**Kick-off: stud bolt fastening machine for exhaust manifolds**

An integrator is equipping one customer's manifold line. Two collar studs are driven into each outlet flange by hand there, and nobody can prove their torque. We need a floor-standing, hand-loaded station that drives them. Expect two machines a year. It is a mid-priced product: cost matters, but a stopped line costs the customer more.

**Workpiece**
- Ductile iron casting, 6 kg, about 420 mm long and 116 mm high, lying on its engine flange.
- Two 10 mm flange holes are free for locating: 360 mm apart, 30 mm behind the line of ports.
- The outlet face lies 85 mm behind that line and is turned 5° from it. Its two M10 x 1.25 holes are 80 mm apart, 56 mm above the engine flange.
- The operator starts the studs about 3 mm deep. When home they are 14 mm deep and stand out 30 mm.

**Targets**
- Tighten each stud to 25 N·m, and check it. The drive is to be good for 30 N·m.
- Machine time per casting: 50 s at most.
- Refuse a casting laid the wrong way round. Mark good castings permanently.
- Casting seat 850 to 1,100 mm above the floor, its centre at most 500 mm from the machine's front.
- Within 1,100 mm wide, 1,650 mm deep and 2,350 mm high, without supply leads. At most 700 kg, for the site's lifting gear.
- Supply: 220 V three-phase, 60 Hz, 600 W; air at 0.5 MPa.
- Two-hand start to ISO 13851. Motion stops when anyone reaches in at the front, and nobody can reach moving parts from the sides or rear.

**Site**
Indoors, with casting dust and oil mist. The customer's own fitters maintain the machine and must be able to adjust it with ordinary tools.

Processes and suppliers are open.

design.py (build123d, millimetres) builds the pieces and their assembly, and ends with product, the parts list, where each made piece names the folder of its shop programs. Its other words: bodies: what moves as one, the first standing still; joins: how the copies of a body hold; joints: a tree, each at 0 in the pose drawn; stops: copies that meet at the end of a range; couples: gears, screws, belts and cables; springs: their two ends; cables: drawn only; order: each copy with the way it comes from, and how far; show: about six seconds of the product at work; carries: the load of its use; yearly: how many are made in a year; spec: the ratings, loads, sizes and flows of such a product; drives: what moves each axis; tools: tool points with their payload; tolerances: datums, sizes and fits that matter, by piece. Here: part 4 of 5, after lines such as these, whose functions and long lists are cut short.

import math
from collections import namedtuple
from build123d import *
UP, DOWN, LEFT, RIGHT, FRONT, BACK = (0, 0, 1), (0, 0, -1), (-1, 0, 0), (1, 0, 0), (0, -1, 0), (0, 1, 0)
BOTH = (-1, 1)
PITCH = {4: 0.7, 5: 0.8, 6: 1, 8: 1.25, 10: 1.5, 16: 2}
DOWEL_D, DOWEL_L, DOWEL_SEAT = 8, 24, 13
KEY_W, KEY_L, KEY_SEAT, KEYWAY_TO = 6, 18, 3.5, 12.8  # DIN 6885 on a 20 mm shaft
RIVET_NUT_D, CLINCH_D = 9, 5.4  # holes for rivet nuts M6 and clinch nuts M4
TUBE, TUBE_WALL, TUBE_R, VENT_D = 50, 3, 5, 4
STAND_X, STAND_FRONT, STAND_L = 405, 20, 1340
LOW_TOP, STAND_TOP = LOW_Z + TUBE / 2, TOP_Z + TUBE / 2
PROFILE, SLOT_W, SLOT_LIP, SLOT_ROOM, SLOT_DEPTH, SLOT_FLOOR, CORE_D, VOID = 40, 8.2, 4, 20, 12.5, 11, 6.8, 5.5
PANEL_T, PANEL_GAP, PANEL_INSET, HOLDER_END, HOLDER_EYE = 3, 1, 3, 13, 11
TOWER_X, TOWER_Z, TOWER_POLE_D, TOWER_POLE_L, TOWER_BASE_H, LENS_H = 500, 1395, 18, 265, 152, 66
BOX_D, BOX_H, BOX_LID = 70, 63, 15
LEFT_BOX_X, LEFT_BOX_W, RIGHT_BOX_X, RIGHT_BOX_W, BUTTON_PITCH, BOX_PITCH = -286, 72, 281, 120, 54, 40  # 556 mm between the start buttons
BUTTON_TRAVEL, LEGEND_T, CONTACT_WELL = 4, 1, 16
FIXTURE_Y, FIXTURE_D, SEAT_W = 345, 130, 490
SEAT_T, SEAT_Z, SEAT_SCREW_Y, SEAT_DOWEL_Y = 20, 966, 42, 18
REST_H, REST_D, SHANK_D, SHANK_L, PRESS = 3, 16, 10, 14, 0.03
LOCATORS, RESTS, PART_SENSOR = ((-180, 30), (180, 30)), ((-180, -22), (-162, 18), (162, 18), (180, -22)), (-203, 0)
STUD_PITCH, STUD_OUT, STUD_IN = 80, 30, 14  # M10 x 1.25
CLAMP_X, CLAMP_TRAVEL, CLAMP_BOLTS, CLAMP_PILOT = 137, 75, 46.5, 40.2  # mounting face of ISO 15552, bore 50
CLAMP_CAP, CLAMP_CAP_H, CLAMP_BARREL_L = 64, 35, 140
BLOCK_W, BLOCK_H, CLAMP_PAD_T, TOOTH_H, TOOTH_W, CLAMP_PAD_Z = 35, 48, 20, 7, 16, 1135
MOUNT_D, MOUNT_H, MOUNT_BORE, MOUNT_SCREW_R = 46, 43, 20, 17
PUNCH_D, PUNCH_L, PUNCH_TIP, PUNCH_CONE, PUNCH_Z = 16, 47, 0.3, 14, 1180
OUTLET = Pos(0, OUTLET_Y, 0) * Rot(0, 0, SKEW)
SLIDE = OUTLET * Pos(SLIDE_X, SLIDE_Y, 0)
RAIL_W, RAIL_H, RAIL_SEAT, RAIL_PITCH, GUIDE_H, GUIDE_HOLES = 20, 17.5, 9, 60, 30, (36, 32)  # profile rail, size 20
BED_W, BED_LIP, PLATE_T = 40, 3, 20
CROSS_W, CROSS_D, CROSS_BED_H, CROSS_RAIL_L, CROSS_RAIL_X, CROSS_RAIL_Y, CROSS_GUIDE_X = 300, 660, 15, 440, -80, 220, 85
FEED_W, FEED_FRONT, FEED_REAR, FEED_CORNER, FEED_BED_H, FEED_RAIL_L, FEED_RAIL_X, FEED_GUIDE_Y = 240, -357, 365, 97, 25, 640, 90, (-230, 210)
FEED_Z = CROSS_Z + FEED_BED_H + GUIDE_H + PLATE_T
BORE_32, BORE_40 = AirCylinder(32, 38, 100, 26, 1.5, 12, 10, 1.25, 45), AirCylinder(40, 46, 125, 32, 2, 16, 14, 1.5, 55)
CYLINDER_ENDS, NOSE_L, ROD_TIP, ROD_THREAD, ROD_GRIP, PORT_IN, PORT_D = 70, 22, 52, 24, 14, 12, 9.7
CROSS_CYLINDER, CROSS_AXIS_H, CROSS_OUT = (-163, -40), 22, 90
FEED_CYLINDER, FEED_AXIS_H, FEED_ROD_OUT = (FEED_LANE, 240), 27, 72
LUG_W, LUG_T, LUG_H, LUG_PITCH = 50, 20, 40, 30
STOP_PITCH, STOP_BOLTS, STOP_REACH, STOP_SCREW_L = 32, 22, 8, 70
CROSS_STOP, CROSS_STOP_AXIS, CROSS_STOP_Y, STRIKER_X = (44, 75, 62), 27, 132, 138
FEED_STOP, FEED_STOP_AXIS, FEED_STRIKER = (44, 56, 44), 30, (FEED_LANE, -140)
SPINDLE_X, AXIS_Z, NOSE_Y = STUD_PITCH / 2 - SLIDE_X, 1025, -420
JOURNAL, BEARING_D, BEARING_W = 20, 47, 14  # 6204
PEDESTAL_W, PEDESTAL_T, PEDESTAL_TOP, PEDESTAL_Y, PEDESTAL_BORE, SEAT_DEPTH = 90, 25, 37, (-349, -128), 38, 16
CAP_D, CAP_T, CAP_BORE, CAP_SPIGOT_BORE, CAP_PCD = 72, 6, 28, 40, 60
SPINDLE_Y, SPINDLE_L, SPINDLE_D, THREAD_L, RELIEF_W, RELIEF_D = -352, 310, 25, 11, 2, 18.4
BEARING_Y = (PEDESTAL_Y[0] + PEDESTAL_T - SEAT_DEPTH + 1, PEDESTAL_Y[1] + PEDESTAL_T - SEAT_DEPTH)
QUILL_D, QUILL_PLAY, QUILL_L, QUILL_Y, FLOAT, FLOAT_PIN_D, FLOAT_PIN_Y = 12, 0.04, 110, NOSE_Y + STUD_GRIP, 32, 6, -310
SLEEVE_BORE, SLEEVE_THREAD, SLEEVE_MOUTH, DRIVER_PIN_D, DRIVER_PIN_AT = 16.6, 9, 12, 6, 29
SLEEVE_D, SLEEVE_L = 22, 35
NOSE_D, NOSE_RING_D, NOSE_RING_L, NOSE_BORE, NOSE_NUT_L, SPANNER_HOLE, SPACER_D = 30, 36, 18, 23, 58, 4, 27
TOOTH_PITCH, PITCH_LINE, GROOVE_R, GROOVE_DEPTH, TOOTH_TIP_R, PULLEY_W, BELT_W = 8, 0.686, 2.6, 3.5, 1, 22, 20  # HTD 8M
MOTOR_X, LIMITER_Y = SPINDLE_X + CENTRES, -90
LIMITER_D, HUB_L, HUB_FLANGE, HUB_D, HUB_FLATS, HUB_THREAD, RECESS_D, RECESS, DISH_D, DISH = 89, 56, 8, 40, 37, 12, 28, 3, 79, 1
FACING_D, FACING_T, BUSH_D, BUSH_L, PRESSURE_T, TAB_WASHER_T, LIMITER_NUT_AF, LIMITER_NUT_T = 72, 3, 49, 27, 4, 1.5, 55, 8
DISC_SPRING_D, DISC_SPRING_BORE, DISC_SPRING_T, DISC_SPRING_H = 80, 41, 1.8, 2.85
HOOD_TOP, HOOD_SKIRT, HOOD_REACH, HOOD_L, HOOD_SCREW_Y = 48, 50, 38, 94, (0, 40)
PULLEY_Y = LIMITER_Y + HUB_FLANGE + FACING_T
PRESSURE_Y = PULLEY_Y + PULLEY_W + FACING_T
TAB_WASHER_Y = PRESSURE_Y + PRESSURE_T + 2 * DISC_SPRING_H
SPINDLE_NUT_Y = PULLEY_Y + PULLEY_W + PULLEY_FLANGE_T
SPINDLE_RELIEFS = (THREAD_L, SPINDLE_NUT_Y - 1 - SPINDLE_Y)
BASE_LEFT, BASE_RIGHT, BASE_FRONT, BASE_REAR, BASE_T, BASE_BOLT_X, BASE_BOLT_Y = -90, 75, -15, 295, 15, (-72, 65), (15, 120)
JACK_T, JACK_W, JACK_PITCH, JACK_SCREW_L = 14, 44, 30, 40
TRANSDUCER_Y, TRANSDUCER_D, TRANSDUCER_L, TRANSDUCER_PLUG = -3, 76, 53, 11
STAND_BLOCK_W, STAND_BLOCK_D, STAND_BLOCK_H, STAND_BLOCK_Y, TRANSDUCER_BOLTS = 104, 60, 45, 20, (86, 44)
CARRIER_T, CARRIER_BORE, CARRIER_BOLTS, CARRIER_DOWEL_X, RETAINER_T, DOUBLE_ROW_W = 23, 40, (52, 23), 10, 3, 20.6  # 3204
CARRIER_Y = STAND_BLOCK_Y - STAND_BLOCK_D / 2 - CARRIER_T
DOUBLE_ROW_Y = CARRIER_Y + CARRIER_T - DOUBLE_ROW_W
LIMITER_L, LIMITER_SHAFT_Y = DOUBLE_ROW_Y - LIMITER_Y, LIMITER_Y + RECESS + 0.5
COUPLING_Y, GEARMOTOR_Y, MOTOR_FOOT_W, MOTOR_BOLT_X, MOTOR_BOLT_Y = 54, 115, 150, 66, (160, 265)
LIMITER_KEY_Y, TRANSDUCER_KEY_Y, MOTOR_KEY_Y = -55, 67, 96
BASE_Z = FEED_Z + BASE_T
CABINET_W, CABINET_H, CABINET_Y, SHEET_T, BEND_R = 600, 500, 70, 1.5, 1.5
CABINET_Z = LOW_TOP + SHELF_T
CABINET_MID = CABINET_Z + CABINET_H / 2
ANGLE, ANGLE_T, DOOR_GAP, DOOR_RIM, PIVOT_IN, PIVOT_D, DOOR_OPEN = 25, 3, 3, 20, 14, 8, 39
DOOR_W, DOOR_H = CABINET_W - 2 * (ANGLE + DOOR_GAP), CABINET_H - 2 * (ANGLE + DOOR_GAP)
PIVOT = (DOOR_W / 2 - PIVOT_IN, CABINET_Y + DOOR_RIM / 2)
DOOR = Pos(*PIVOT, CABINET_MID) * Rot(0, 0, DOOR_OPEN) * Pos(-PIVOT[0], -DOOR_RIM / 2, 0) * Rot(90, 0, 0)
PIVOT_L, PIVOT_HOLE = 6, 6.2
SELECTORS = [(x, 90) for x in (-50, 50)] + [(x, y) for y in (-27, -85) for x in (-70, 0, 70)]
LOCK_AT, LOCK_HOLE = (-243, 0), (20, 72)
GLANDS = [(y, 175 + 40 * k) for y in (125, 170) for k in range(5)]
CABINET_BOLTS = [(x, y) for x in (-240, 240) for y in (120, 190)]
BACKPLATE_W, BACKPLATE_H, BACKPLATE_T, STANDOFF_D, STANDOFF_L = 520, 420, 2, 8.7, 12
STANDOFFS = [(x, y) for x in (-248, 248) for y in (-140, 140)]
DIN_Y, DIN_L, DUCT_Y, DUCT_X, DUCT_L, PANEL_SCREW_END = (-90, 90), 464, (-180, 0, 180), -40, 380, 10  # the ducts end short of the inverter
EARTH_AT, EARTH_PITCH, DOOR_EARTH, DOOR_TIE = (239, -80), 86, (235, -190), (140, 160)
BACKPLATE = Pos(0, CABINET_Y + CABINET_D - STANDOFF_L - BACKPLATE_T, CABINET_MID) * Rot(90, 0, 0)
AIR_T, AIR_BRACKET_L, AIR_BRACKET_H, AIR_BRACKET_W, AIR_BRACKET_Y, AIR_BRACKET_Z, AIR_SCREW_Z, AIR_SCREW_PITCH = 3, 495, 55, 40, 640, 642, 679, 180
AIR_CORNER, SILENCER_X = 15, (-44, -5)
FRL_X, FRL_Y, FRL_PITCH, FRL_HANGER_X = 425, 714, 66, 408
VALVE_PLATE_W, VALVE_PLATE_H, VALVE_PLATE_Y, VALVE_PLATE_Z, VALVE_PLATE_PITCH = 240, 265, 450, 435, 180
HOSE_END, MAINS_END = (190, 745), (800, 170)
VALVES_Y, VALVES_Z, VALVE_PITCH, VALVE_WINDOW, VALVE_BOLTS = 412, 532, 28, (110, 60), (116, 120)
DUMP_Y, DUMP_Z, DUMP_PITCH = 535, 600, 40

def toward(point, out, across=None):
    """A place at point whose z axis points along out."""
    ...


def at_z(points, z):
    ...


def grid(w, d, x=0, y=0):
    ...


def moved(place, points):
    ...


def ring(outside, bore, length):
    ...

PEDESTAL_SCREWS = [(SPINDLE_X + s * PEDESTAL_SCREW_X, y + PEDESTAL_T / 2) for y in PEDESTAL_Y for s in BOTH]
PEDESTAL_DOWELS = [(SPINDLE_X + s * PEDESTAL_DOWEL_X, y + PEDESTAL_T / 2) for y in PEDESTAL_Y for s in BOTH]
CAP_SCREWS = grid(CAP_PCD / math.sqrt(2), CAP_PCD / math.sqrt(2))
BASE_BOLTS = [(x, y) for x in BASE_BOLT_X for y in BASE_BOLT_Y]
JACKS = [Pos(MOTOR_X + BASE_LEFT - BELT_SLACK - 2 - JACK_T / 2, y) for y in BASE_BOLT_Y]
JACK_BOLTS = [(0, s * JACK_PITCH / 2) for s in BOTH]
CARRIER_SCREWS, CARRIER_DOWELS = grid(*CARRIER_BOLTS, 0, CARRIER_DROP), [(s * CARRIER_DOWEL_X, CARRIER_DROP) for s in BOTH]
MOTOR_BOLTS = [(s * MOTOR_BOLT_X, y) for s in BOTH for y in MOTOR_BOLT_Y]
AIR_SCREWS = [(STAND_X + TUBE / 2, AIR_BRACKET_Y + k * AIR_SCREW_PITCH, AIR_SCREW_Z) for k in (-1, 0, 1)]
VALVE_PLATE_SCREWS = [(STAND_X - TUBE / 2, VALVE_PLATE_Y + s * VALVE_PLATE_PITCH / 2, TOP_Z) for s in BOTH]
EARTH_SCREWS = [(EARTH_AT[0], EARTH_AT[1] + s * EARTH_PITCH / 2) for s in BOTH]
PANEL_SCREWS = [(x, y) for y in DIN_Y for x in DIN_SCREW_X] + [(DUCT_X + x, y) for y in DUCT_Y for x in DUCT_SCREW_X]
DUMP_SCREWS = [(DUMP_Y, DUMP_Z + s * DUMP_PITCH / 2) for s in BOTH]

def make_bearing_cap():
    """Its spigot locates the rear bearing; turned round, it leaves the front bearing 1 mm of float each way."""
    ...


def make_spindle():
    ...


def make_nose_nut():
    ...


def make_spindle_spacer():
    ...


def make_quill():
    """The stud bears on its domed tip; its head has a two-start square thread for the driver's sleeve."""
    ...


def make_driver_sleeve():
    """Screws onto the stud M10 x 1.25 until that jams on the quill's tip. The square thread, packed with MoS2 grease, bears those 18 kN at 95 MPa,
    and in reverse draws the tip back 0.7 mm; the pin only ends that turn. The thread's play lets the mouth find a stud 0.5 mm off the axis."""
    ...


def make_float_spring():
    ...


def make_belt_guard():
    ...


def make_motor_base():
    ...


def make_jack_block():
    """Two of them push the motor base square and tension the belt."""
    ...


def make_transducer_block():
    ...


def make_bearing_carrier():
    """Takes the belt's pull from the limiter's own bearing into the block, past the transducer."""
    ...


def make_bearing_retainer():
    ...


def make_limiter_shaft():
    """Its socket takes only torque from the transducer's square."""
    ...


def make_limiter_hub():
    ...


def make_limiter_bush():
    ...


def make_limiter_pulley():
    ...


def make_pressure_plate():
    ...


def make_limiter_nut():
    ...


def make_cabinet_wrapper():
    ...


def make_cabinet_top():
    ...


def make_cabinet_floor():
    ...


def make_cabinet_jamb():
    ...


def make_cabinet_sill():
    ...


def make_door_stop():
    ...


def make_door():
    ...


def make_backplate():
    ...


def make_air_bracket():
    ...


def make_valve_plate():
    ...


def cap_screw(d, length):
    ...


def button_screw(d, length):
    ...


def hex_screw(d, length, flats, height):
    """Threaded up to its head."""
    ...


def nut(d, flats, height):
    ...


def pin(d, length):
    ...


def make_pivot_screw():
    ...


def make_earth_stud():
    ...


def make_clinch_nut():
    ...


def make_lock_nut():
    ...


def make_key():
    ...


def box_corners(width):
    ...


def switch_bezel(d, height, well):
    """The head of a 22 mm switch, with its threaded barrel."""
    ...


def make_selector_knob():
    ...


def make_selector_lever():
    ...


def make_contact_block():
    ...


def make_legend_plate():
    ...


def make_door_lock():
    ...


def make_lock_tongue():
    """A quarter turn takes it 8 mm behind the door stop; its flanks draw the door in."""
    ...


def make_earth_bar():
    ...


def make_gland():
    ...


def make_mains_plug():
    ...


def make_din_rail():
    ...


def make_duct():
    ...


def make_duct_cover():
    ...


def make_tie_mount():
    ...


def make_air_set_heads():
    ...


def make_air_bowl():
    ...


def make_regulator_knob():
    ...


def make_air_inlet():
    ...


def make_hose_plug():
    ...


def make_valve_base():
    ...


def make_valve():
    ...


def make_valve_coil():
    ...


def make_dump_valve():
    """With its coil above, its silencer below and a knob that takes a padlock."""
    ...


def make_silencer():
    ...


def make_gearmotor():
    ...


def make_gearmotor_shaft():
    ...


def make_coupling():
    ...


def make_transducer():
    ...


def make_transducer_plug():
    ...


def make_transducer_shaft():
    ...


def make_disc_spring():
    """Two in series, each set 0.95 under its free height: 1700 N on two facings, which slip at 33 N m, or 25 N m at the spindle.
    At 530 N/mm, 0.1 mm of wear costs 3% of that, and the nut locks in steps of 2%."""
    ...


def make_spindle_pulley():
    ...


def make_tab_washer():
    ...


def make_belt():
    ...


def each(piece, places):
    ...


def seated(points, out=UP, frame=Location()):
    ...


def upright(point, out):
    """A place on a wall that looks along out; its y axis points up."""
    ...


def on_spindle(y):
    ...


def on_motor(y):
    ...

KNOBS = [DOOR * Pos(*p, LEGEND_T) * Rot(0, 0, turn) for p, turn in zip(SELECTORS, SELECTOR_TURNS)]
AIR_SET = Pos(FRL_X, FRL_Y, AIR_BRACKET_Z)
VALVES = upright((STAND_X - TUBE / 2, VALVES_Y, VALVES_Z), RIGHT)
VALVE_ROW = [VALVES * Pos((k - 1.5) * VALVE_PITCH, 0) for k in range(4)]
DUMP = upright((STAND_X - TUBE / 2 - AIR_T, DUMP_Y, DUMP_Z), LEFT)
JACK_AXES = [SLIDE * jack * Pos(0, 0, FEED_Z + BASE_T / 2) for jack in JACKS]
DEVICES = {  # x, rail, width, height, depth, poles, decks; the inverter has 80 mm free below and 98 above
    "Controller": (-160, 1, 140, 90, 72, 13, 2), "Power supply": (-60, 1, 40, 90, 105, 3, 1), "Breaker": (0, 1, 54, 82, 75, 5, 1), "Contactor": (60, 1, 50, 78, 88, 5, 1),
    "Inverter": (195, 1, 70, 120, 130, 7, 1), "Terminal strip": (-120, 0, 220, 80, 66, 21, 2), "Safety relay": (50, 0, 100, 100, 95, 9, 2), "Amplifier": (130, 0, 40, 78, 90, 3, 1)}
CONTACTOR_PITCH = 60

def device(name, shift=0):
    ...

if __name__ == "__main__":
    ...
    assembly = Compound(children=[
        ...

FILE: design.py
        *each(pin(DOWEL_D, DOWEL_L), seated(at_z(PEDESTAL_DOWELS, FEED_Z - DOWEL_L / 2), UP, SLIDE)),  # Pedestal dowel
        *each(cap_screw(8, 25), seated(at_z(PEDESTAL_SCREWS, FEED_Z - PLATE_T + 9), DOWN, SLIDE)),  # Pedestal screw
        *each(ring(BEARING_D, 28.7, BEARING_W), [on_spindle(y) for y in BEARING_Y]),  # Bearing outer
        *each(ring(28.6, JOURNAL, BEARING_W), [on_spindle(y) for y in BEARING_Y]),  # Bearing inner
        *each(make_bearing_cap(), [on_spindle(PEDESTAL_Y[0] + PEDESTAL_T + CAP_T) * Rot(180, 0, 0), on_spindle(PEDESTAL_Y[1] + PEDESTAL_T)]),  # Bearing cap
        *each(cap_screw(5, 16), [on_spindle(y + PEDESTAL_T + CAP_T) * Pos(*p) for y in PEDESTAL_Y for p in CAP_SCREWS]),  # Cap screw
        on_spindle(SPINDLE_Y) * make_spindle(),  # Spindle-1
        on_spindle(BEARING_Y[0] - NOSE_NUT_L) * make_nose_nut(),  # Nose nut-1
        on_spindle(BEARING_Y[1] + BEARING_W) * make_spindle_spacer(),  # Spindle spacer-1
        on_spindle(PULLEY_Y) * make_spindle_pulley(),  # Spindle pulley-1
        on_spindle(SPINDLE_NUT_Y) * make_lock_nut(),  # Spindle nut-1
        *each(make_key(),
              [place * Pos(d / 2 - KEY_SEAT, 0) for place, d in ((on_spindle(PULLEY_Y + PULLEY_W / 2), JOURNAL), *((on_motor(y), JOURNAL) for y in (LIMITER_KEY_Y, TRANSDUCER_KEY_Y)), (on_motor(MOTOR_KEY_Y), 22))]),  # Key
        on_spindle(QUILL_Y + QUILL_L) * make_float_spring(),  # Float spring-1
        on_spindle(QUILL_Y) * make_quill(),  # Quill-1
        on_spindle(FLOAT_PIN_Y) * toward((-12, 0, 0), RIGHT) * pin(FLOAT_PIN_D, 24),  # Float pin-1
        on_spindle(NOSE_Y + DRIVER_PIN_AT) * toward((-SLEEVE_D / 2, 0, 0), RIGHT) * pin(DRIVER_PIN_D, SLEEVE_D),  # Driver pin-1
        on_spindle(NOSE_Y) * make_driver_sleeve(),  # Driver sleeve-1
        # Motor, transducer and torque limiter
        SLIDE * Pos(MOTOR_X, 0, BASE_Z) * make_motor_base(),  # Motor base-1
        *each(ring(16, 8.4, 1.6), [SLIDE * Pos(MOTOR_X + x, y, BASE_Z) for x, y in BASE_BOLTS]),  # Base washer
        *each(cap_screw(8, 30), [SLIDE * Pos(MOTOR_X + x, y, BASE_Z + 1.6) for x, y in BASE_BOLTS]),  # Base bolt
        *each(make_jack_block(), [SLIDE * jack * Pos(0, 0, FEED_Z) for jack in JACKS]),  # Jack block
        *each(cap_screw(6, 25), [SLIDE * jack * Pos(*p, BASE_Z) for jack in JACKS for p in JACK_BOLTS]),  # Jack bolt
        *each(hex_screw(6, JACK_SCREW_L, 10, 4), [SLIDE * toward((MOTOR_X + BASE_LEFT - JACK_SCREW_L, y, FEED_Z + BASE_T / 2), LEFT) for y in BASE_BOLT_Y]),  # Jack screw
        *each(nut(6, 10, 5.2), [jack * toward((-JACK_T / 2, 0, 0), LEFT, BACK) for jack in JACK_AXES]),  # Jack nut
        on_motor(GEARMOTOR_Y) * make_gearmotor(),  # Gearmotor-1
        on_motor(GEARMOTOR_Y) * make_gearmotor_shaft(),  # Gearmotor shaft-1
        *each(ring(16, 8.4, 1.6), [SLIDE * Pos(MOTOR_X + x, y, BASE_Z + 14) for x, y in MOTOR_BOLTS]),  # Motor washer
        *each(cap_screw(8, 30), [SLIDE * Pos(MOTOR_X + x, y, BASE_Z + 15.6) for x, y in MOTOR_BOLTS]),  # Motor bolt
        on_motor(COUPLING_Y) * make_coupling(),  # Coupling-1
        SLIDE * Pos(MOTOR_X, STAND_BLOCK_Y, BASE_Z) * make_transducer_block(),  # Transducer block-1
        on_motor(TRANSDUCER_Y) * make_transducer(),  # Transducer-1
        on_motor(TRANSDUCER_Y) * make_transducer_shaft(),  # Transducer shaft-1
        on_motor(TRANSDUCER_Y) * toward((0, -48, TRANSDUCER_PLUG), FRONT) * make_transducer_plug(),  # Transducer plug-1
        *each(cap_screw(6, 65), [SLIDE * Pos(*p, BASE_Z + STAND_BLOCK_H + 10) for p in grid(*TRANSDUCER_BOLTS, MOTOR_X, STAND_BLOCK_Y)]),  # Transducer bolt
        on_motor(CARRIER_Y) * make_bearing_carrier(),  # Bearing carrier-1
        *each(pin(DOWEL_D, DOWEL_L), [on_motor(CARRIER_Y) * Pos(*p, CARRIER_T - DOWEL_L / 2) for p in CARRIER_DOWELS]),  # Carrier dowel
        *each(cap_screw(8, 30), seated(at_z(CARRIER_SCREWS, 9), DOWN, on_motor(CARRIER_Y))),  # Carrier screw
        on_motor(DOUBLE_ROW_Y) * ring(BEARING_D, 33.6, DOUBLE_ROW_W),  # Limiter bearing outer-1
        on_motor(DOUBLE_ROW_Y) * ring(33.5, JOURNAL, DOUBLE_ROW_W),  # Limiter bearing inner-1
        on_motor(CARRIER_Y + CARRIER_T) * make_bearing_retainer(),  # Bearing retainer-1
        *each(button_screw(5, 12), [on_motor(CARRIER_Y + CARRIER_T + RETAINER_T) * Pos(*p) for p in CAP_SCREWS]),  # Retainer screw
        on_motor(LIMITER_SHAFT_Y) * make_limiter_shaft(),  # Limiter shaft-1
        on_motor(LIMITER_Y) * make_limiter_hub(),  # Limiter hub-1
        on_motor(LIMITER_Y + HUB_FLANGE) * make_limiter_bush(),  # Limiter bush-1
        *each(ring(FACING_D, BUSH_D + 0.2, FACING_T), [on_motor(y) for y in (PULLEY_Y - FACING_T, PULLEY_Y + PULLEY_W)]),  # Friction facing
        on_motor(PULLEY_Y) * make_limiter_pulley(),  # Limiter pulley-1
        on_motor(PRESSURE_Y) * make_pressure_plate(),  # Pressure plate-1
        *each(make_disc_spring(), [on_motor(TAB_WASHER_Y - DISC_SPRING_H) * Rot(turn, 0, 0) for turn in (180, 0)]),  # Disc spring
        on_motor(TAB_WASHER_Y) * make_tab_washer(),  # Tab washer-1
        on_motor(TAB_WASHER_Y + TAB_WASHER_T) * make_limiter_nut(),  # Limiter nut-1
        on_motor(LIMITER_Y) * ring(24, 6.6, RECESS),  # End washer-1
        on_motor(LIMITER_Y) * Rot(180, 0, 0) * button_screw(6, 16),  # End screw-1
        on_spindle(PULLEY_Y + (PULLEY_W - BELT_W) / 2) * make_belt(),  # Belt-1
        on_spindle(PEDESTAL_Y[1]) * make_belt_guard(),  # Belt guard-1
        *each(button_screw(5, 8), seated([(-PEDESTAL_W / 2 - SHEET_T, y, PEDESTAL_T / 2) for y in HOOD_SCREW_Y], LEFT, on_spindle(PEDESTAL_Y[1]))),  # Belt guard screw
        # Cabinet
        Pos(0, CABINET_Y + ANGLE_T, CABINET_MID) * make_cabinet_wrapper(),  # Cabinet wrapper-1
        Pos(0, CABINET_Y + ANGLE_T, CABINET_Z) * make_cabinet_floor(),  # Cabinet floor-1
        Pos(0, CABINET_Y + ANGLE_T, CABINET_Z + CABINET_H - SHEET_T) * make_cabinet_top(),  # Cabinet top-1
        *each(make_cabinet_jamb(), [Pos(s * (CABINET_W / 2 - ANGLE), CABINET_Y, CABINET_MID) * Rot(0, 90 - 90 * s, 0) for s in BOTH]),  # Cabinet jamb
        *each(make_cabinet_sill(), [Pos(0, CABINET_Y, CABINET_MID + s * (CABINET_H / 2 - ANGLE)) * Rot(0, -90 * s, 0) for s in BOTH]),  # Cabinet sill
        Pos(ANGLE - CABINET_W / 2, CABINET_Y + DOOR_RIM, CABINET_MID) * make_door_stop(),  # Door stop-1
        *each(button_screw(6, 12), seated(at_z(CABINET_BOLTS, LOW_TOP), DOWN)),  # Cabinet bolt
        *each(nut(6, 10, 5.2), seated(at_z(CABINET_BOLTS, CABINET_Z + SHEET_T))),  # Cabinet nut
        *each(make_gland(), seated([(CABINET_W / 2, y, z) for y, z in GLANDS], RIGHT)),  # Gland
        *each(nut(20, 26, 6), seated([(CABINET_W / 2 - SHEET_T, y, z) for y, z in GLANDS], LEFT)),  # Gland nut
        DOOR * make_door(),  # Door-1
        *each(ring(14, PIVOT_D + 0.4, DOOR_GAP - 0.2), [toward((*PIVOT, CABINET_MID + s * (DOOR_H / 2 + 0.1)), (0, 0, s)) for s in BOTH]),  # Hinge washer
        *each(make_pivot_screw(), [toward((*PIVOT, CABINET_MID + s * (DOOR_H / 2 + DOOR_GAP - PIVOT_L)), (0, 0, -s)) for s in BOTH]),  # Pivot screw
        *each(nut(6, 11, 5), [toward((*PIVOT, CABINET_MID + s * (DOOR_H / 2 + DOOR_GAP + ANGLE_T)), (0, 0, s), RIGHT) for s in BOTH]),  # Pivot nut
        DOOR * Pos(*LOCK_AT) * make_door_lock(),  # Door lock-1
        DOOR * Pos(*LOCK_AT) * make_lock_tongue(),  # Lock tongue-1
        DOOR * toward((*DOOR_TIE, -SHEET_T), DOWN, RIGHT) * make_tie_mount(),  # Door tie mount-1
        DOOR * toward((*DOOR_EARTH, -SHEET_T), DOWN) * make_earth_stud(),  # Earth stud-1
        DOOR * toward((*DOOR_EARTH, -SHEET_T - 1), DOWN) * nut(6, 10, 5.2),  # Earth nut-1
        *each(make_legend_plate(), [DOOR * Pos(*p) for p in SELECTORS]),  # Legend plate
        *each(switch_bezel(30, 7, 26), [DOOR * Pos(*p, LEGEND_T) for p in SELECTORS]),  # Selector bezel
        *each(make_selector_knob(), KNOBS[2:7]),  # Selector knob
        *each(make_selector_lever(), KNOBS[:2] + KNOBS[7:]),  # Selector lever
        *each(make_contact_block(), [DOOR * Pos(*p, -SHEET_T) for p in SELECTORS]),  # Selector contact
        *each(ring(STANDOFF_D, 6, STANDOFF_L), [BACKPLATE * Pos(*p, -BACKPLATE_T - STANDOFF_L) for p in STANDOFFS]),  # Standoff
        BACKPLATE * make_backplate(),  # Backplate-1
        *each(button_screw(6, 12), [BACKPLATE * Pos(*p) for p in STANDOFFS]),  # Backplate screw
        *each(make_clinch_nut(), seated(at_z(PANEL_SCREWS + EARTH_SCREWS, -BACKPLATE_T), DOWN, BACKPLATE)),  # Backplate nut
        BACKPLATE * Pos(*EARTH_AT) * make_earth_bar(),  # Earth bar-1
        *each(button_screw(4, 16), [BACKPLATE * Pos(*p, 10) for p in EARTH_SCREWS]),  # Earth screw
        *each(make_din_rail(), [BACKPLATE * Pos(0, y) for y in DIN_Y]),  # Mounting rail
        *each(make_duct(), [BACKPLATE * Pos(DUCT_X, y) for y in DUCT_Y]),  # Duct
        *each(make_duct_cover(), [BACKPLATE * Pos(DUCT_X, y) for y in DUCT_Y]),  # Duct cover
        *each(button_screw(4, 8), [BACKPLATE * Pos(x, y, 1 if y in DIN_Y else 2) for x, y in PANEL_SCREWS]),  # Duct screw
        device("Breaker"),  # Breaker-1
        *[device("Contactor", k * CONTACTOR_PITCH) for k in range(2)],  # Contactor
        device("Inverter"),  # Inverter-1
        device("Power supply"),  # Power supply-1
        device("Controller"),  # Controller-1
        device("Amplifier"),  # Amplifier-1
        device("Safety relay"),  # Safety relay-1
        device("Terminal strip"),  # Terminal strip-1
        upright((*MAINS_END, 27), FRONT) * make_mains_plug(),  # Mains plug-1
        # Air set
        upright((*HOSE_END, CABINET_Z + 8.5), LEFT) * make_hose_plug(),  # Hose plug-1
        Pos(STAND_X + TUBE / 2, AIR_BRACKET_Y, AIR_BRACKET_Z) * make_air_bracket(),  # Air bracket-1
        *each(ring(RIVET_NUT_D, 6, 14), seated(AIR_SCREWS, LEFT) + seated(VALVE_PLATE_SCREWS, RIGHT)),  # Rivet nut
        *each(button_screw(6, 16), seated(AIR_SCREWS, RIGHT, Pos(AIR_T, 0))),  # Air bracket screw
        AIR_SET * make_air_set_heads(),  # Air set-1
        *each(make_air_bowl(), [AIR_SET * Pos(0, s * FRL_PITCH, -76) for s in BOTH]),  # Air bowl
        AIR_SET * Pos(0, 0, -76) * make_regulator_knob(),  # Regulator knob-1
        AIR_SET * Pos(0, -FRL_PITCH - 49, -37) * make_air_inlet(),  # Air inlet-1
        *each(button_screw(5, 12), seated([(FRL_HANGER_X, FRL_Y + s * FRL_PITCH / 2, AIR_BRACKET_Z + AIR_T) for s in BOTH])),  # Air set screw
        upright((STAND_X - TUBE / 2, VALVE_PLATE_Y, VALVE_PLATE_Z), RIGHT) * make_valve_plate(),  # Valve plate-1
        *each(button_screw(6, 16), seated(VALVE_PLATE_SCREWS, LEFT, Pos(-AIR_T, 0))),  # Valve plate screw
        *each(make_clinch_nut(), seated(at_z(grid(*VALVE_BOLTS), -AIR_T), DOWN, VALVES)),  # Valve plate nut
        VALVES * make_valve_base(),  # Valve base-1
        *each(make_valve(), VALVE_ROW),  # Valve
        *each(make_valve_coil(), [valve * Rot(0, 0, turn) for valve in VALVE_ROW for turn in (0, 180)]),  # Valve coil
        *each(cap_screw(4, 30), [VALVES * Pos(*p, 25) for p in grid(*VALVE_BOLTS)]),  # Valve screw
        *each(make_silencer(), [VALVES * toward((x, -67.5, 13), FRONT) for x in SILENCER_X]),  # Silencer
        DUMP * make_dump_valve(),  # Dump valve-1
        *each(button_screw(5, 12), seated([(STAND_X - TUBE / 2, y, z) for y, z in DUMP_SCREWS], RIGHT)),  # Dump valve screw
    ])

# Parts list

S235, C45, CRMO, O1, DC01 = "mild steel S235", "steel C45", "alloy steel 42CrMo4", "tool steel O1", "steel DC01"
ALLOY, EXTRUDED = "aluminium 6061-T6", "aluminium 6063-T6"
GREY, OLIVE, BLACK, NICKEL, YELLOW_ZINC = "#9b9fa3 paint", "#8a8a74 paint", "blackened steel", "nickel", "brass"
OPAL, PALE, BOX_GREY = "#f3f0ec plastic", "#b9b9b5 plastic", "#a9aeb8 plastic"
GEARMOTOR = "geared motor 220 V 400 W, three-phase, 25:1, with spring brake 24 V 20 W, foot mounted"
TRANSDUCER = "rotary torque transducer 50 N m with speed pulse and square drive, foot mounted"
DOUBLE_ROW = "double-row angular contact ball bearing 3204-2RS, 20 x 47 x 20.6"
CLAMP_CYLINDER = "non-rotating air cylinder 50 x 100 with two reed switches"
CROSS_GUIDE, FEED_GUIDE = (f"linear guide size 20, rail {length} with two carriages" for length in (CROSS_RAIL_L, FEED_RAIL_L))
CURTAIN, SIGNAL, TOUCH = "light curtain bar 24 V, 32 beams", "signal tower 56, 24 V 8 W, four lamps and buzzer", "touch panel 7 inch, 24 V 8 W"
ENCLOSURE, FRL, VALVE_BANK = "hinged enclosure 286 x 210 x 110", "filter, regulator and lubricator G1/4 with pressure switch", "manifold of four 5/3 exhaust-centre double-solenoid valves 24 V 2 W"
LOCK = "flush handle quarter-turn lock 26 x 84, snap-in"
START, EMERGENCY, SELECTOR = "guarded push button switch 22 mm", "emergency stop switch 22 mm", "selector switch 22 mm"


def male(d, pitch, z0, z1):
    return {"male": True, "d": d, "pitch": pitch, "from": [0, 0, z0], "to": [0, 0, z1]}


def female(d, pitch, start, end):
    return {"male": False, "d": d, "pitch": pitch, "from": list(start), "to": list(end)}


def tapped(d, points, way, depth):
    return [female(d, PITCH[d], p, Vector(p) + Vector(way) * depth) for p in points]


def port(x, z):
    return female(PORT_D, 0.907, (x, 0, z), (x - 8, 0, z))


def made(material, finish, **more):
    return {"material": material, "finish": finish, **more}


def bought(name, finish=None, grams=None, material=None, threads=None, **more):
    entry = {"bought": name, "finish": finish, "grams": grams, "material": material, "threads": threads, **more}
    return {key: value for key, value in entry.items() if value}


def patched(screw, finish=None):
    """For a grip too short to keep its preload: a screw sold with a dry locking patch, DIN 267-28."""
    return bought(f"{screw} with nylon thread-lock patch", finish)


def thin_nut(d, pitch, height, grams):
    return bought(f"thin nut M{d} x {pitch}", "zinc steel", grams, threads=[female(d, pitch, (0, 0, 0), (0, 0, height))])


def barrel(c):
    threads = [male(c.nose, c.nose_pitch, 0, NOSE_L), *(port(c.outside / 2 - 2, z) for z in (-PORT_IN, PORT_IN - c.stroke - CYLINDER_ENDS))]
    return bought(f"air cylinder {c.bore} x {c.stroke}", "#e4e4e0 paint", c.bore * c.stroke // 10, ALLOY, threads)


def rod(c):
    return bought(f"air cylinder {c.bore} x {c.stroke}", "chrome", c.rod * c.stroke // 6, threads=[male(c.tip, c.tip_pitch, ROD_TIP - ROD_THREAD, ROD_TIP)])


def rod_joint(c, grams):
    threads = [female(c.tip, c.tip_pitch, (0, 0, 0), (0, 0, ROD_GRIP + 3)), male(c.tip, c.tip_pitch, c.joint, c.joint + 17)]
    return bought(f"floating joint M{c.tip} x {c.tip_pitch}", BLACK, grams, threads=threads)


def across(d, pitch, length, y, z):
    """A planned thread right through a block, along x."""
    return female(d, pitch, (length / 2, y, z), (-length / 2, y, z))


def stop_threads(size, axis_h):
    return [across(10, PITCH[10], size[0], -STOP_PITCH / 2, axis_h), across(12, 1, size[0], STOP_PITCH / 2, axis_h)]


SLOT_NUT = bought("slot nut M5 for slot 8", "zinc steel", 12, threads=[female(5, 0.8, (0, 0, -1), (0, 0, -SLOT_LIP - 3.8))])
M18_NUT, BARREL = thin_nut(18, 1.5, 9, 22), male(22, 1, 0, -14)
CONTACT_BLOCK = bought("switch contact block 24 V with ring nut, two contacts", "#3a3c40 plastic", 30, "PA6", [female(22, 1, (0, 0, 0), (0, 0, -14))])
CARRIAGE_THREADS = tapped(5, at_z(grid(*GUIDE_HOLES), GUIDE_H), DOWN, 7)

PARTS = {  # count, entry
    # Stand and table
    "Low rail": (2, made(S235, GREY)),
    "Foot sleeve": (4, made(S235, GREY)),
    "Left top rail": (1, made(S235, GREY)),
    "Right top rail": (1, made(S235, GREY)),
    "Leg": (6, made(S235, GREY)),
    "Stand tie": (6, made(S235, GREY)),
    "Front tie": (1, made(S235, GREY)),
    "Table pad": (4, made(S235, GREY)),
    "Shelf": (1, made(S235, GREY)),
    "Left ledge": (1, made(S235, GREY)),
    "Right ledge": (1, made(S235, GREY)),
    "Tube cap": (8, bought("tube insert 50 x 50", "#d0d2d0 plastic", 12, "HDPE")),
    "Levelling foot": (4, bought("levelling foot M16 x 130, base 76", "zinc steel", 750, threads=[male(16, 2, 32, 160)])),
    "Foot nut": (8, bought("ISO4032 M16")),
    "Table": (1, made(S235, "#a9abad paint")),
    "Table screw": (8, bought("ISO4762 M10x30")),
    "Table grommet": (3, bought("sleeve grommet 30 x 26 x 25", "black rubber", 6, "rubber NBR")),
    "Mat": (1, made("rubber NBR", "#35d467 rubber")),
    # Guard
    "Front post": (2, made(EXTRUDED, "aluminium")),
    "Rear post": (2, made(EXTRUDED, "aluminium")),
    "Post screw": (4, bought("ISO4762 M8x40")),
    "Middle post": (2, made(EXTRUDED, "aluminium")),
    "Sill rail": (2, made(EXTRUDED, "aluminium")),
    "Eave rail": (2, made(EXTRUDED, "aluminium")),
    "Header rail": (4, made(EXTRUDED, "aluminium")),
    "Header splice": (2, made(S235, "zinc steel")),
    "Splice nut": (6, SLOT_NUT),
    "Splice screw": (6, patched("ISO7380 M5x12")),
    "Guard tie": (6, made(EXTRUDED, "aluminium")),
    "Tie screw": (12, patched("ISO7380 M8x20")),
    "Side rail screw": (12, patched("ISO7380 M8x20")),
    "Middle post screw": (4, patched("ISO7380 M8x20")),
    "Post cap": (4, bought("profile end cap 40 x 40", "#8f9294 plastic", 5, "PA6")),
    "Panel holder": (76, bought("snap-in panel holder for slot 8, with M5 nut", "white plastic", 12, "PA6",
        [female(5, 0.8, (0, -14, HOLDER_EYE), (0, 14, HOLDER_EYE))])),
    "Front panel": (1, made("acrylic", OPAL)),
    "Side panel": (4, made("acrylic", OPAL)),
    "Rear panel": (1, made("acrylic", OPAL)),
    "Panel screw": (36, bought("ISO7380 M5x16")),
    "Side pane": (4, made("PC", "#dde6ea plastic")),
    "Rear pane": (1, made("PC", "#dde6ea plastic")),
    "Pane screw": (40, bought("ISO7380 M5x16")),
    "Roof": (1, made("aluminium 5052-H32", "aluminium")),
    "Roof nut": (6, SLOT_NUT),
    "Roof screw": (6, patched("ISO7380 M5x12")),
    "Lamp": (1, bought("LED machine lamp 24 V 15 W, 640 long", "white plastic", 450, "PC")),
    "Lamp nut": (2, bought("hammer nut M5 for slot 8", "zinc steel", 4, threads=SLOT_NUT["threads"])),
    "Lamp screw": (2, patched("ISO7380 M5x12")),
    "Curtain bar": (2, bought(CURTAIN, "#e6e6e2 plastic", 350, "ABS")),
    "Curtain window": (2, bought(CURTAIN, "#241416 plastic", 12, "PC")),
    "Curtain nut": (4, SLOT_NUT),
    "Curtain screw": (4, bought("ISO7380 M5x20")),
    # Screen and signal tower
    "Screen box": (1, bought(ENCLOSURE, PALE, 700, "ABS")),
    "Screen lid": (1, bought(ENCLOSURE, PALE, 200, "ABS")),
    "Screen latch": (2, bought(ENCLOSURE, "stainless steel", 20)),
    "Screen hinge": (2, bought(ENCLOSURE, PALE, 3, "ABS")),
    "Screen nut": (2, SLOT_NUT),
    "Screen screw": (2, bought("ISO7380 M5x16")),
    "Screen grommet": (1, bought("cord grip grommet 12 x 7", "black rubber", 1, "rubber NBR")),
    "Touch panel": (1, bought(TOUCH, "#85888a plastic", 650, "ABS")),
    "Touch face": (1, bought(TOUCH, "#45465a plastic", 40, "PC")),
    "Tower bracket": (1, made("structural steel S355", "zinc steel")),
    "Tower nut": (2, SLOT_NUT),
    "Tower screw": (2, patched("ISO7380 M5x12")),
    "Tower pole": (1, bought(SIGNAL, "aluminium", 90, "aluminium 6063-T6", [male(TOWER_POLE_D, 1.5, -18, 14)])),
    "Pole nut": (2, M18_NUT),
    "Tower base": (1, bought(SIGNAL, "#c9c5b4 plastic", 220, "ABS")),
    "Blue lens": (1, bought(SIGNAL, "#1252a8 plastic", 60, "PC")),
    "Green lens": (1, bought(SIGNAL, "#12902c plastic", 60, "PC")),
    "Amber lens": (1, bought(SIGNAL, "#d8500e plastic", 60, "PC")),
    "Red lens": (1, bought(SIGNAL, "#b3161c plastic", 60, "PC")),
    "Tower cap": (1, bought(SIGNAL, "#c9c5b4 plastic", 15, "ABS")),
    # Two-hand control
    "Left box": (1, bought("control box 72 x 70", BOX_GREY, 90, "ABS", tapped(4, at_z(box_corners(LEFT_BOX_W), BOX_H), DOWN, 12))),
    "Left box lid": (1, bought("control box lid 72 x 70, one hole", BOX_GREY, 30, "ABS")),
    "Right box": (1, bought("control box 120 x 70", BOX_GREY, 120, "ABS", tapped(4, at_z(box_corners(RIGHT_BOX_W), BOX_H), DOWN, 12))),
    "Right box lid": (1, bought("control box lid 120 x 70, two holes", BOX_GREY, 45, "ABS")),
    "Box screw": (4, bought("ISO7380 M4x8")),
    "Box grommet": (3, bought("cord grip grommet 10 x 4.5", "black rubber", 1, "rubber NBR")),
    "Lid screw": (8, bought("ISO7380 M4x20")),
    "Start bezel": (2, bought(START, "black plastic", 25, "PA6", [BARREL])),
    "Start button": (2, bought(START, "#3fc45a plastic", 10, "PA6")),
    "Stop ring": (1, bought("emergency stop legend ring 44", "#e3c23a plastic", 2, "ABS")),
    "Stop bezel": (1, bought(EMERGENCY, "black plastic", 25, "PA6", [BARREL])),
    "Stop mushroom": (1, bought(EMERGENCY, "#d5202a plastic", 15, "PA6")),
    "Button contact": (3, CONTACT_BLOCK),
    # Fixture
    "Riser shim": (2, made(S235, "steel")),
    "Riser": (2, made(S235, GREY)),
    "Riser cover": (2, made(DC01, "#b4b9b8 paint")),
    "Cover screw": (4, patched("ISO7380 M5x8")),
    "Riser dowel": (4, bought("ISO2338 8x24")),
    "Foot plate": (1, made(C45, BLACK)),
    "Slotted foot plate": (1, made(C45, BLACK)),
    "Foot dowel": (4, bought("ISO2338 8x24")),
    "Anchor washer": (4, bought("ISO7089 M10")),
    "Anchor bolt": (4, bought("ISO4762 M10x140", "zinc steel")),
    "Gusset": (4, made(C45, BLACK)),
    "Side plate": (2, made(C45, BLACK)),
    "Foot screw": (4, bought("ISO4762 M8x25")),
    "Toe screw": (4, bought("ISO4762 M6x25")),
    "Gusset screw": (8, bought("ISO4762 M6x25", "zinc steel")),
    "Seat plate": (1, made(C45, BLACK, threads=[female(12, 1, (*PART_SENSOR, 0), (*PART_SENSOR, -SEAT_T))])),
    "Seat dowel": (4, bought("ISO2338 8x24")),
    "Seat screw": (4, bought("ISO4762 M8x25")),
    "Round locator": (1, made(O1, "steel")),
    "Diamond locator": (1, made(O1, "steel")),
    "Clocking pin": (1, bought("ISO2338 3x10")),
    "Fouling pin": (1, bought("ISO2338 8x24")),
    "Rest pad": (4, made(O1, "steel")),
    "Part sensor": (1, bought("proximity switch M12, 24 V", "chrome", 35, threads=[male(12, 1, 2, 54)])),
    "Part sensor nut": (1, bought("ISO4035 M12x1")),
    "Bridge": (1, made(C45, BLACK)),
    "Bridge washer": (6, bought("ISO7089 M10")),
    "Bridge screw": (6, bought("ISO4762 M10x35", "zinc steel")),
    "Sensor box": (2, bought("sensor junction box 8 x M8, 24 V", "#c4c6c8 plastic", 60, "PBT-GF30")),
    "Sensor box screw": (4, bought("ISO4762 M4x20")),
    "Manifold": (1, bought("exhaust manifold casting, the customer's workpiece", "#6f6d68 paint", 6000, "ductile iron",
        [female(10, 1.25, *moved(Pos(0, -FIXTURE_Y, AXIS_Z - SEAT_Z - REST_H) * OUTLET, [(s * STUD_PITCH / 2, y, 0) for y in (0, -STUD_IN - 2)])) for s in BOTH], prop=True)),
    "Stud": (2, bought("double-ended collar stud M10 x 1.25 x 44", "steel", 25, threads=[male(10, 1.25, -STUD_IN, 0)], prop=True)),

    # Clamps and marker
    "Clamp cylinder head": (2, bought(CLAMP_CYLINDER, "black paint", 330, ALLOY,
        [*tapped(8, at_z(grid(CLAMP_BOLTS, CLAMP_BOLTS), 0), UP, 16), port(CLAMP_CAP / 2, CLAMP_CAP_H / 2)])),
    "Clamp cylinder barrel": (2, bought(CLAMP_CYLINDER, "#e4e4e0 paint", 450, ALLOY)),
    "Clamp cylinder cap": (2, bought(CLAMP_CYLINDER, "black paint", 320, ALLOY, [port(CLAMP_CAP / 2, 1.5 * CLAMP_CAP_H + CLAMP_BARREL_L)])),
    "Clamp rod": (2, bought(CLAMP_CYLINDER, "chrome", 650, threads=[male(18, 1.5, -57, -27)])),
    "Clamp screw": (8, patched("ISO4762 M8x20")),
    "Clamp switch": (4, bought(CLAMP_CYLINDER, "#d9d6c8 plastic", 10, "PA6")),
    "Clamp nut": (2, M18_NUT),
    "Clamp block": (2, made(C45, BLACK, threads=[female(18, 1.5, (0, 0, BLOCK_H), (0, 0, BLOCK_H - 21))])),
    "Clamp pad": (2, made("acetal (POM)", "black plastic")),
    "Pad screw": (4, bought("ISO4762 M5x25")),
    "Marker mount": (1, made(ALLOY, "aluminium", threads=[female(BORE_32.nose, BORE_32.nose_pitch, (0, 0, MOUNT_H), (0, 0, MOUNT_H - NOSE_L - 3))])),
    "Mount screw": (2, bought("ISO4762 M5x20")),
    "Cylinder 32": (2, barrel(BORE_32)),
    "Rod 32": (2, rod(BORE_32)),
    "Rod nut 32": (2, bought("ISO4035 M10x1.25")),
    "Marking punch": (1, made(CRMO, BLACK, threads=[female(BORE_32.tip, BORE_32.tip_pitch, (0, 0, PUNCH_L), (0, 0, PUNCH_L - ROD_GRIP - 2))])),
    "Switch 32": (4, bought("reed switch 24 V with band clip for bore 32", "#d9d6c8 plastic", 15, "PA6")),
    "Branch check controller": (1, bought("speed controller G1/8 with a tee for tube 6, pilot-operated check valve and vent button", "chrome", 40, threads=[male(PORT_D, 0.907, 0, -6)])),
    "Branch controller": (1, bought("speed controller G1/8 with a tee for tube 6 and a pilot outlet for tube 4", "chrome", 30, threads=[male(PORT_D, 0.907, 0, -6)])),
    "Check controller": (2, bought("speed controller G1/8 for tube 6, with pilot-operated check valve and vent button", "chrome", 37, threads=[male(PORT_D, 0.907, 0, -6)])),
    "Speed controller": (2, bought("speed controller G1/8 for tube 6, with a pilot outlet for tube 4", "chrome", 27, threads=[male(PORT_D, 0.907, 0, -6)])),
    "Dual controller": (4, bought("dual speed controller G1/8 for tube 6, meter-in and meter-out", "chrome", 35, threads=[male(PORT_D, 0.907, 0, -6)])),
    # Cross slide
    "Cross bed": (2, made(C45, NICKEL)),
    "Cross rail": (2, bought(CROSS_GUIDE, "steel", 970)),
    "Cross rail screw": (14, bought("ISO4762 M5x35")),
    "Cross carriage": (4, bought(CROSS_GUIDE, "steel", 300, threads=CARRIAGE_THREADS)),
    "Cross plate": (1, made(S235, NICKEL)),
    "Cross plate screw": (16, bought("ISO4762 M5x16")),
    "Cross bracket": (1, made(C45, BLACK)),
    "Cross bracket screw": (2, bought("ISO4762 M6x45")),
    "Cross cylinder nut": (1, thin_nut(BORE_32.nose, BORE_32.nose_pitch, 7, 20)),
    "Cross joint": (1, rod_joint(BORE_32, 110)),
    "Cross lug": (1, made(C45, BLACK, threads=[across(BORE_32.tip, BORE_32.tip_pitch, LUG_T, 0, CROSS_AXIS_H - CROSS_BED_H - GUIDE_H)])),
    "Striker": (3, made(CRMO, BLACK)),
    "Cross lug screw": (6, bought("ISO4762 M8x25")),
    "Cross stop": (2, made(C45, BLACK, threads=stop_threads(CROSS_STOP, CROSS_STOP_AXIS))),
    "Cross stop bolt": (4, bought("ISO4762 M8x75", "zinc steel")),
    "Stop screw": (4, bought("ISO4017 M10x70")),
    "Stop nut": (4, bought("ISO4032 M10")),
    "Shock absorber": (4, bought("shock absorber M12 x 1, stroke 10, 9 J", "chrome", 45, threads=[male(12, 1, 4, 70)])),
    "Absorber nut": (4, bought("ISO4035 M12x1")),
    # Feed slide
    "Feed bed": (2, made(C45, NICKEL)),
    "Feed rail": (2, bought(FEED_GUIDE, "steel", 1410)),
    "Feed rail screw": (22, bought("ISO4762 M5x45")),
    "Feed carriage": (4, bought(FEED_GUIDE, "steel", 300, threads=CARRIAGE_THREADS)),
    "Feed plate": (1, made(S235, NICKEL)),
    "Feed plate screw": (16, bought("ISO4762 M5x16")),
    "Feed bracket": (1, made(C45, BLACK)),
    "Feed bracket screw": (2, bought("ISO4762 M6x55")),
    "Cylinder 40": (1, barrel(BORE_40)),
    "Rod 40": (1, rod(BORE_40)),
    "Rod nut 40": (1, bought("ISO4035 M14x1.5")),
    "Switch 40": (2, bought("reed switch 24 V with band clip for bore 40", "#d9d6c8 plastic", 15, "PA6")),
    "Feed cylinder nut": (1, thin_nut(BORE_40.nose, BORE_40.nose_pitch, 7, 35)),
    "Feed joint": (1, rod_joint(BORE_40, 260)),
    "Feed lug": (1, made(C45, BLACK, threads=[across(BORE_40.tip, BORE_40.tip_pitch, LUG_T, 0, FEED_AXIS_H - FEED_BED_H - GUIDE_H)])),
    "Feed lug screw": (4, bought("ISO4762 M8x25")),
    "Feed stop": (2, made(C45, NICKEL, threads=stop_threads(FEED_STOP, FEED_STOP_AXIS))),
    "Feed stop bolt": (4, bought("ISO4762 M8x60")),
    "Tie mount": (8, bought("cable clamp, tie mount 10 x 22", "black plastic", 2, "PA6")),
    "Tie mount screw": (8, bought("ISO7380 M4x8")),
    # Spindle
    "Bearing pedestal": (2, made(C45, BLACK)),
    "Pedestal dowel": (4, bought("ISO2338 8x24")),
    "Pedestal screw": (4, bought("ISO4762 M8x25")),
    "Bearing outer": (2, bought("BEARING 6204")),
    "Bearing inner": (2, bought("BEARING 6204")),
    "Bearing cap": (2, made(C45, BLACK)),
    "Cap screw": (8, bought("ISO4762 M5x16")),
    "Spindle": (1, made(CRMO, "steel", threads=[male(JOURNAL, 1, 0, THREAD_L), male(JOURNAL, 1, SPINDLE_RELIEFS[1] + RELIEF_W, SPINDLE_L)])),
    "Nose nut": (1, made(C45, NICKEL, threads=[female(JOURNAL, 1, (0, 0, NOSE_NUT_L - THREAD_L - RELIEF_W), (0, 0, NOSE_NUT_L))])),
    "Spindle spacer": (1, made(C45, BLACK)),
    "Spindle pulley": (1, bought("flanged toothed pulley 24-8M-20, bore 20 with keyway", BLACK, 480, C45)),
    "Spindle nut": (1, bought("self-locking slotted nut GUK 20 x 1", "zinc steel", 26, threads=[female(JOURNAL, 1, (0, 0, 0), (0, 0, 9.6))])),
    "Key": (4, bought("parallel key DIN 6885 A 6 x 6 x 18", "steel", 5)),
    "Float spring": (1, made("spring steel", "steel")),
    "Quill": (1, made(CRMO, "steel")),
    "Float pin": (1, bought("hardened dowel pin ISO 8734, 6 x 24", "steel", 5, "bearing steel 100Cr6")),
    "Driver pin": (1, bought("hardened dowel pin ISO 8734, 6 x 22", "steel", 5, "bearing steel 100Cr6")),
    "Driver sleeve": (1, made(CRMO, "#b8302c paint")),
    # Motor, transducer and torque limiter
    "Motor base": (1, made(C45, BLACK)),
    "Base washer": (4, bought("ISO7089 M8")),
    "Base bolt": (4, bought("ISO4762 M8x30", "zinc steel")),
    "Jack block": (2, made(C45, BLACK)),
    "Jack bolt": (4, bought("ISO4762 M6x25")),
    "Jack screw": (2, bought("ISO4017 M6x40")),
    "Jack nut": (2, bought("ISO4032 M6")),
    "Gearmotor": (1, bought(GEARMOTOR, "#232323 paint", 11000, ALLOY)),
    "Gearmotor shaft": (1, bought(GEARMOTOR, "steel", 310)),
    "Motor washer": (4, bought("ISO7089 M8")),
    "Motor bolt": (4, bought("ISO4762 M8x30", "zinc steel")),
    "Coupling": (1, bought("disc coupling 56 x 56, bores 20 and 22 with keyways, 60 N m", BLACK, 700)),
    "Transducer block": (1, made(C45, BLACK)),
    "Transducer": (1, bought(TRANSDUCER, "black paint", 1000, ALLOY)),
    "Transducer shaft": (1, bought(TRANSDUCER, "steel", 450)),
    "Transducer plug": (1, bought(TRANSDUCER, "chrome", 45)),
    "Transducer bolt": (4, bought("ISO4762 M6x65")),
    "Bearing carrier": (1, made(C45, BLACK)),
    "Carrier dowel": (2, bought("ISO2338 8x24")),
    "Carrier screw": (4, bought("ISO4762 M8x30")),
    "Limiter bearing outer": (1, bought(DOUBLE_ROW, "steel", 100, "bearing steel 100Cr6")),
    "Limiter bearing inner": (1, bought(DOUBLE_ROW, "steel", 65, "bearing steel 100Cr6")),
    "Bearing retainer": (1, made(S235, BLACK)),
    "Retainer screw": (4, patched("ISO7380 M5x12")),
    "Limiter shaft": (1, made(CRMO, "steel")),
    "Limiter hub": (1, made(C45, YELLOW_ZINC, threads=[male(HUB_D, 1.5, HUB_L - HUB_THREAD, HUB_L)])),
    "Limiter bush": (1, made("phosphor bronze", "bronze")),
    "Friction facing": (2, bought("friction facing 72 x 49 x 3", "#3a3028 plastic", 13, "phenolic laminate")),
    "Limiter pulley": (1, made(C45, BLACK)),
    "Pressure plate": (1, made(C45, YELLOW_ZINC)),
    "Disc spring": (2, bought("disc spring 80 x 41 x 1.8, free height 3.8", BLACK, 52, "spring steel")),
    "Tab washer": (1, bought("tab washer 40 x 58 x 1.5", "zinc steel", 18)),
    "Limiter nut": (1, made(C45, BLACK, threads=[female(HUB_D, 1.5, (0, 0, 0), (0, 0, LIMITER_NUT_T))])),
    "End washer": (1, bought("shaft end washer 6.6 x 24 x 3", "zinc steel", 10)),
    "End screw": (1, patched("ISO7380 M6x16", "zinc steel")),
    "Belt": (1, bought("toothed belt 400-8M-20, high-torque grade for 1400 N", "black rubber", 45, "rubber CR")),
    "Belt guard": (1, made(DC01, "black paint")),
    "Belt guard screw": (2, patched("ISO7380 M5x8")),
    # Cabinet
    "Cabinet wrapper": (1, made(DC01, OLIVE)),
    "Cabinet floor": (1, made(DC01, OLIVE)),
    "Cabinet top": (1, made(DC01, OLIVE)),
    "Cabinet jamb": (2, made(S235, OLIVE)),
    "Cabinet sill": (2, made(S235, OLIVE)),
    "Door stop": (1, made(S235, OLIVE)),
    "Cabinet bolt": (4, patched("ISO7380 M6x12")),
    "Cabinet nut": (4, bought("ISO4032 M6")),
    "Gland": (10, bought("cable gland M20 x 1.5", "#c2bfb0 plastic", 14, "PA6", [male(20, 1.5, 0, -9)])),
    "Gland nut": (10, thin_nut(20, 1.5, 6, 10)),
    "Door": (1, made(DC01, OLIVE)),
    "Hinge washer": (2, bought("nylon spacer 8.4 x 14 x 2.8", "white plastic", 1, "PA6")),
    "Pivot screw": (2, bought("shoulder screw 8 x 6, M6", BLACK, 10, threads=[male(6, 1, -PIVOT_L, -PIVOT_L - 11)])),
    "Pivot nut": (2, bought("weld nut DIN 929 M6", OLIVE, 3, S235, [female(6, 1, (0, 0, 0), (0, 0, 5))])),
    "Door lock": (1, bought(LOCK, "chrome", 90, "zinc")),
    "Lock tongue": (1, bought(LOCK, "zinc steel", 20)),
    "Door tie mount": (1, bought("cable clamp, adhesive tie mount 10 x 22", "black plastic", 2, "ABS")),
    "Earth stud": (1, bought("weld stud M6 x 16", "copper", 4, S235, [male(6, 1, 1, 16)])),
    "Earth nut": (1, bought("ISO4032 M6")),
    "Legend plate": (8, bought("legend plate for a 22 mm switch", "aluminium", 3, ALLOY)),
    "Selector bezel": (8, bought(SELECTOR, "chrome", 20, threads=[BARREL])),
    "Selector knob": (5, bought(SELECTOR, "black plastic", 8, "PA6")),
    "Selector lever": (3, bought(SELECTOR, "black plastic", 9, "PA6")),
    "Selector contact": (8, CONTACT_BLOCK),
    "Standoff": (4, bought("STANDOFF M6x12")),
    "Backplate": (1, made("galvanised steel DX51D", "zinc steel")),
    "Backplate screw": (4, patched("ISO7380 M6x12")),
    "Backplate nut": (12, bought("CLINCH M4")),
    "Earth bar": (1, bought("earth terminal bar, seven ways", "brass", 80, "brass C360")),
    "Earth screw": (2, bought("ISO7380 M4x16")),
    "Mounting rail": (2, bought("mounting rail EN 60715 35 x 7.5", "zinc steel", 160)),
    "Duct": (3, bought("slotted wiring duct 40 x 60", "#55585c plastic", 125, "PVC")),
    "Duct cover": (3, bought("slotted wiring duct 40 x 60", "#55585c plastic", 40, "PVC")),
    "Duct screw": (10, patched("ISO7380 M4x8")),
    "Breaker": (1, bought("main switch and circuit breaker, 3 poles and earth terminal, 220 V 10 A", "#d8d8d4 plastic", 350, "PA6 V0")),
    "Contactor": (2, bought("contactor 220 V 9 A with mirror contact, coil 24 V", "#3a3c40 plastic", 350, "PA6 V0")),
    "Inverter": (1, bought("inverter 220 V 0.4 kW with motor protection and two-channel safe torque off", "#2c2e32 plastic", 800, "PC-ABS V0")),
    "Power supply": (1, bought("power supply 220 V to 24 V 5 A, fused", "#8c9094 plastic", 520, "PC-ABS V0")),
    "Controller": (1, bought("programmable controller 24 V, 32 inputs, 16 outputs", "#2c2e32 plastic", 550, "PC-ABS V0")),
    "Amplifier": (1, bought("torque signal amplifier 24 V", "#3a3c40 plastic", 160, "PA6 V0")),
    "Safety relay": (1, bought("configurable safety relay 24 V, 12 safe inputs, 7 safe outputs of 2 A, 3 signal outputs", "#d8b820 plastic", 420, "PA6 V0")),
    "Terminal strip": (1, bought("terminal strip, 21 double-deck blocks with 24 V and 0 V bars", "#8a2c28 plastic", 480, "PA6 V0")),
    "Mains plug": (1, bought("mains plug 220 V 16 A, three poles and earth", "#2456a8 plastic", 140, "PA6")),
    # Air set
    "Hose plug": (1, bought("quick coupling plug for hose 8", "brass", 40, "brass C360")),
    "Air bracket": (1, made(S235, OLIVE)),
    "Rivet nut": (5, bought("flush rivet nut M6", "zinc steel", 4, threads=[female(6, 1, (0, 0, 0), (0, 0, 14))])),
    "Air bracket screw": (3, patched("ISO7380 M6x16")),
    "Air set": (1, bought(FRL, "#c4bfa8 paint", 900, ALLOY, tapped(5, [(FRL_HANGER_X - FRL_X, s * FRL_PITCH / 2, 0) for s in BOTH], DOWN, 12))),
    "Air bowl": (2, bought(FRL, "#9c9884 plastic", 90, "PC")),
    "Regulator knob": (1, bought(FRL, "black plastic", 40, "acetal (POM)")),
    "Air inlet": (1, bought(FRL, "brass", 160, "brass C360")),
    "Air set screw": (2, patched("ISO7380 M5x12")),
    "Valve plate": (1, made(S235, OLIVE)),
    "Valve plate screw": (2, patched("ISO7380 M6x16")),
    "Valve plate nut": (4, bought("CLINCH M4")),
    "Valve base": (1, bought(VALVE_BANK, "black paint", 800, ALLOY, [female(13.2, 1.337, (x, -67.5, 13), (x, -57.5, 13)) for x in SILENCER_X])),
    "Valve": (4, bought(VALVE_BANK, "#b0ac98 paint", 130, ALLOY)),
    "Valve coil": (8, bought(VALVE_BANK, "black plastic", 80, "PA6")),
    "Valve screw": (4, bought("ISO4762 M4x30")),
    "Silencer": (2, bought("silencer G1/4", "white plastic", 18, "HDPE", [male(13.2, 1.337, 0, -8)])),
    "Dump valve": (1, bought("lockable soft-start and exhaust valve G1/4, 24 V 2 W, with spool switch and silencer", "#c4bfa8 paint", 620, ALLOY,
        tapped(5, [(0, s * DUMP_PITCH / 2, 0) for s in BOTH], UP, 12))),
    "Dump valve screw": (2, patched("ISO7380 M5x12")),
}


def every(*names):
    """All copies of these pieces; a name with a number is that copy."""
    return [copy for name in names for copy in ([f"{name}-{k + 1}" for k in range(PARTS[name][0])] if name in PARTS else [name])]


def some(name, *numbers):
    return [f"{name}-{k}" for k in numbers]


def share(name, k, of=2):
    """The copies of a piece that belong to the k-th of several like groups."""
    count = PARTS[name][0] // of
    return some(name, *range((k - 1) * count + 1, k * count + 1))


# Joins


def joined(kind, firsts, seconds):
    """Each of firsts to one of seconds, which take them in equal shares."""
    return [[a, seconds[k * len(seconds) // len(firsts)], kind] for k, a in enumerate(firsts)]


TOP_RAILS = every("Left top rail", "Right top rail")
BAY_RAILS = [(f"Sill rail-{(k + 1) // 2}", f"Header rail-{k}", f"Eave rail-{(k + 1) // 2}") for k in range(1, 5)] + [some("Guard tie", 3, 4, 5)]
HOLDER_RAILS = some("Guard tie", 1, 2) + [rail for bay in BAY_RAILS for rail in bay[1:]] + [rail for bay in BAY_RAILS for rail in bay[:2]]
HOLDER_POSTS = ["Middle post-1", "Front post-1", "Rear post-1", "Middle post-1", "Front post-2", "Middle post-2", "Middle post-2", "Rear post-2", "Rear post-2", "Rear post-1"]
JOINS = [
    # Stand: MAG fillet welds, stitched on the shelf
    *joined("weld", every("Leg"), every("Low rail")), *joined("weld", every("Leg"), TOP_RAILS), *joined("weld", every("Table pad"), TOP_RAILS),
    *[[tie, rail, "weld"] for tie in (*some("Stand tie", 1, 2, 3, 4), "Shelf-1") for rail in every("Low rail")],
    *[[tie, rail, "weld"] for tie in (*some("Stand tie", 5, 6), "Front tie-1") for rail in TOP_RAILS],
    *joined("weld", every("Left ledge", "Right ledge"), ["Front tie-1"]), *joined("weld", every("Foot sleeve"), every("Low rail")),
    *joined("crimp", every("Rivet nut"), ["Right top rail-1"]),
    # Cabinet: TIG corner welds
    *joined("weld", every("Cabinet floor", "Cabinet top", "Cabinet jamb"), ["Cabinet wrapper-1"]),
    *joined("weld", every("Cabinet sill"), every("Cabinet floor", "Cabinet top")),
    *[[sill, jamb, "weld"] for sill in every("Cabinet sill") for jamb in every("Cabinet jamb")], ["Door stop-1", "Cabinet jamb-1", "weld"],
    *joined("weld", every("Pivot nut"), every("Cabinet sill")), ["Earth stud-1", "Door-1", "weld"],
    # Clinched, clipped and stuck in the cabinet and on the valve plate
    *joined("press", every("Standoff"), ["Cabinet wrapper-1"]), *joined("press", every("Backplate nut"), ["Backplate-1"]),
    *joined("press", every("Valve plate nut"), ["Valve plate-1"]), ["Door lock-1", "Door-1", "snap"], ["Door tie mount-1", "Door-1", "glue"],
    *[[copy, f"Mounting rail-{sizes[1] + 1}", "snap"] for name, sizes in DEVICES.items() for copy in every(name)],
    # Table and guard
    *joined("press", every("Tube cap"), every("Low rail") + TOP_RAILS), *joined("press", every("Post cap"), every("Front post", "Rear post")),
    *joined("snap", every("Panel holder"), [rail for rail in HOLDER_RAILS for _ in range(3)] + HOLDER_POSTS),
    ["Mat-1", "Table-1", "glue"], ["Touch panel-1", "Screen lid-1", "snap"], ["Touch face-1", "Touch panel-1", "glue"],
    *joined("glue", every("Curtain window"), every("Curtain bar")), ["Hose plug-1", "Shelf-1", "rests"],
    *joined("press", every("Table grommet"), ["Table-1"]), ["Screen grommet-1", "Screen box-1", "press"],
    *joined("press", every("Box grommet"), ["Left box-1", "Right box-1", "Right box-1"]),
    # Fixture, slides and spindle
    *joined("press", every("Riser dowel"), ["Table-1", "Table-1", "Riser-1", "Riser-2"]),
    *joined("press", every("Seat dowel", "Round locator", "Diamond locator", "Clocking pin", "Fouling pin", "Rest pad"), ["Seat plate-1"]),
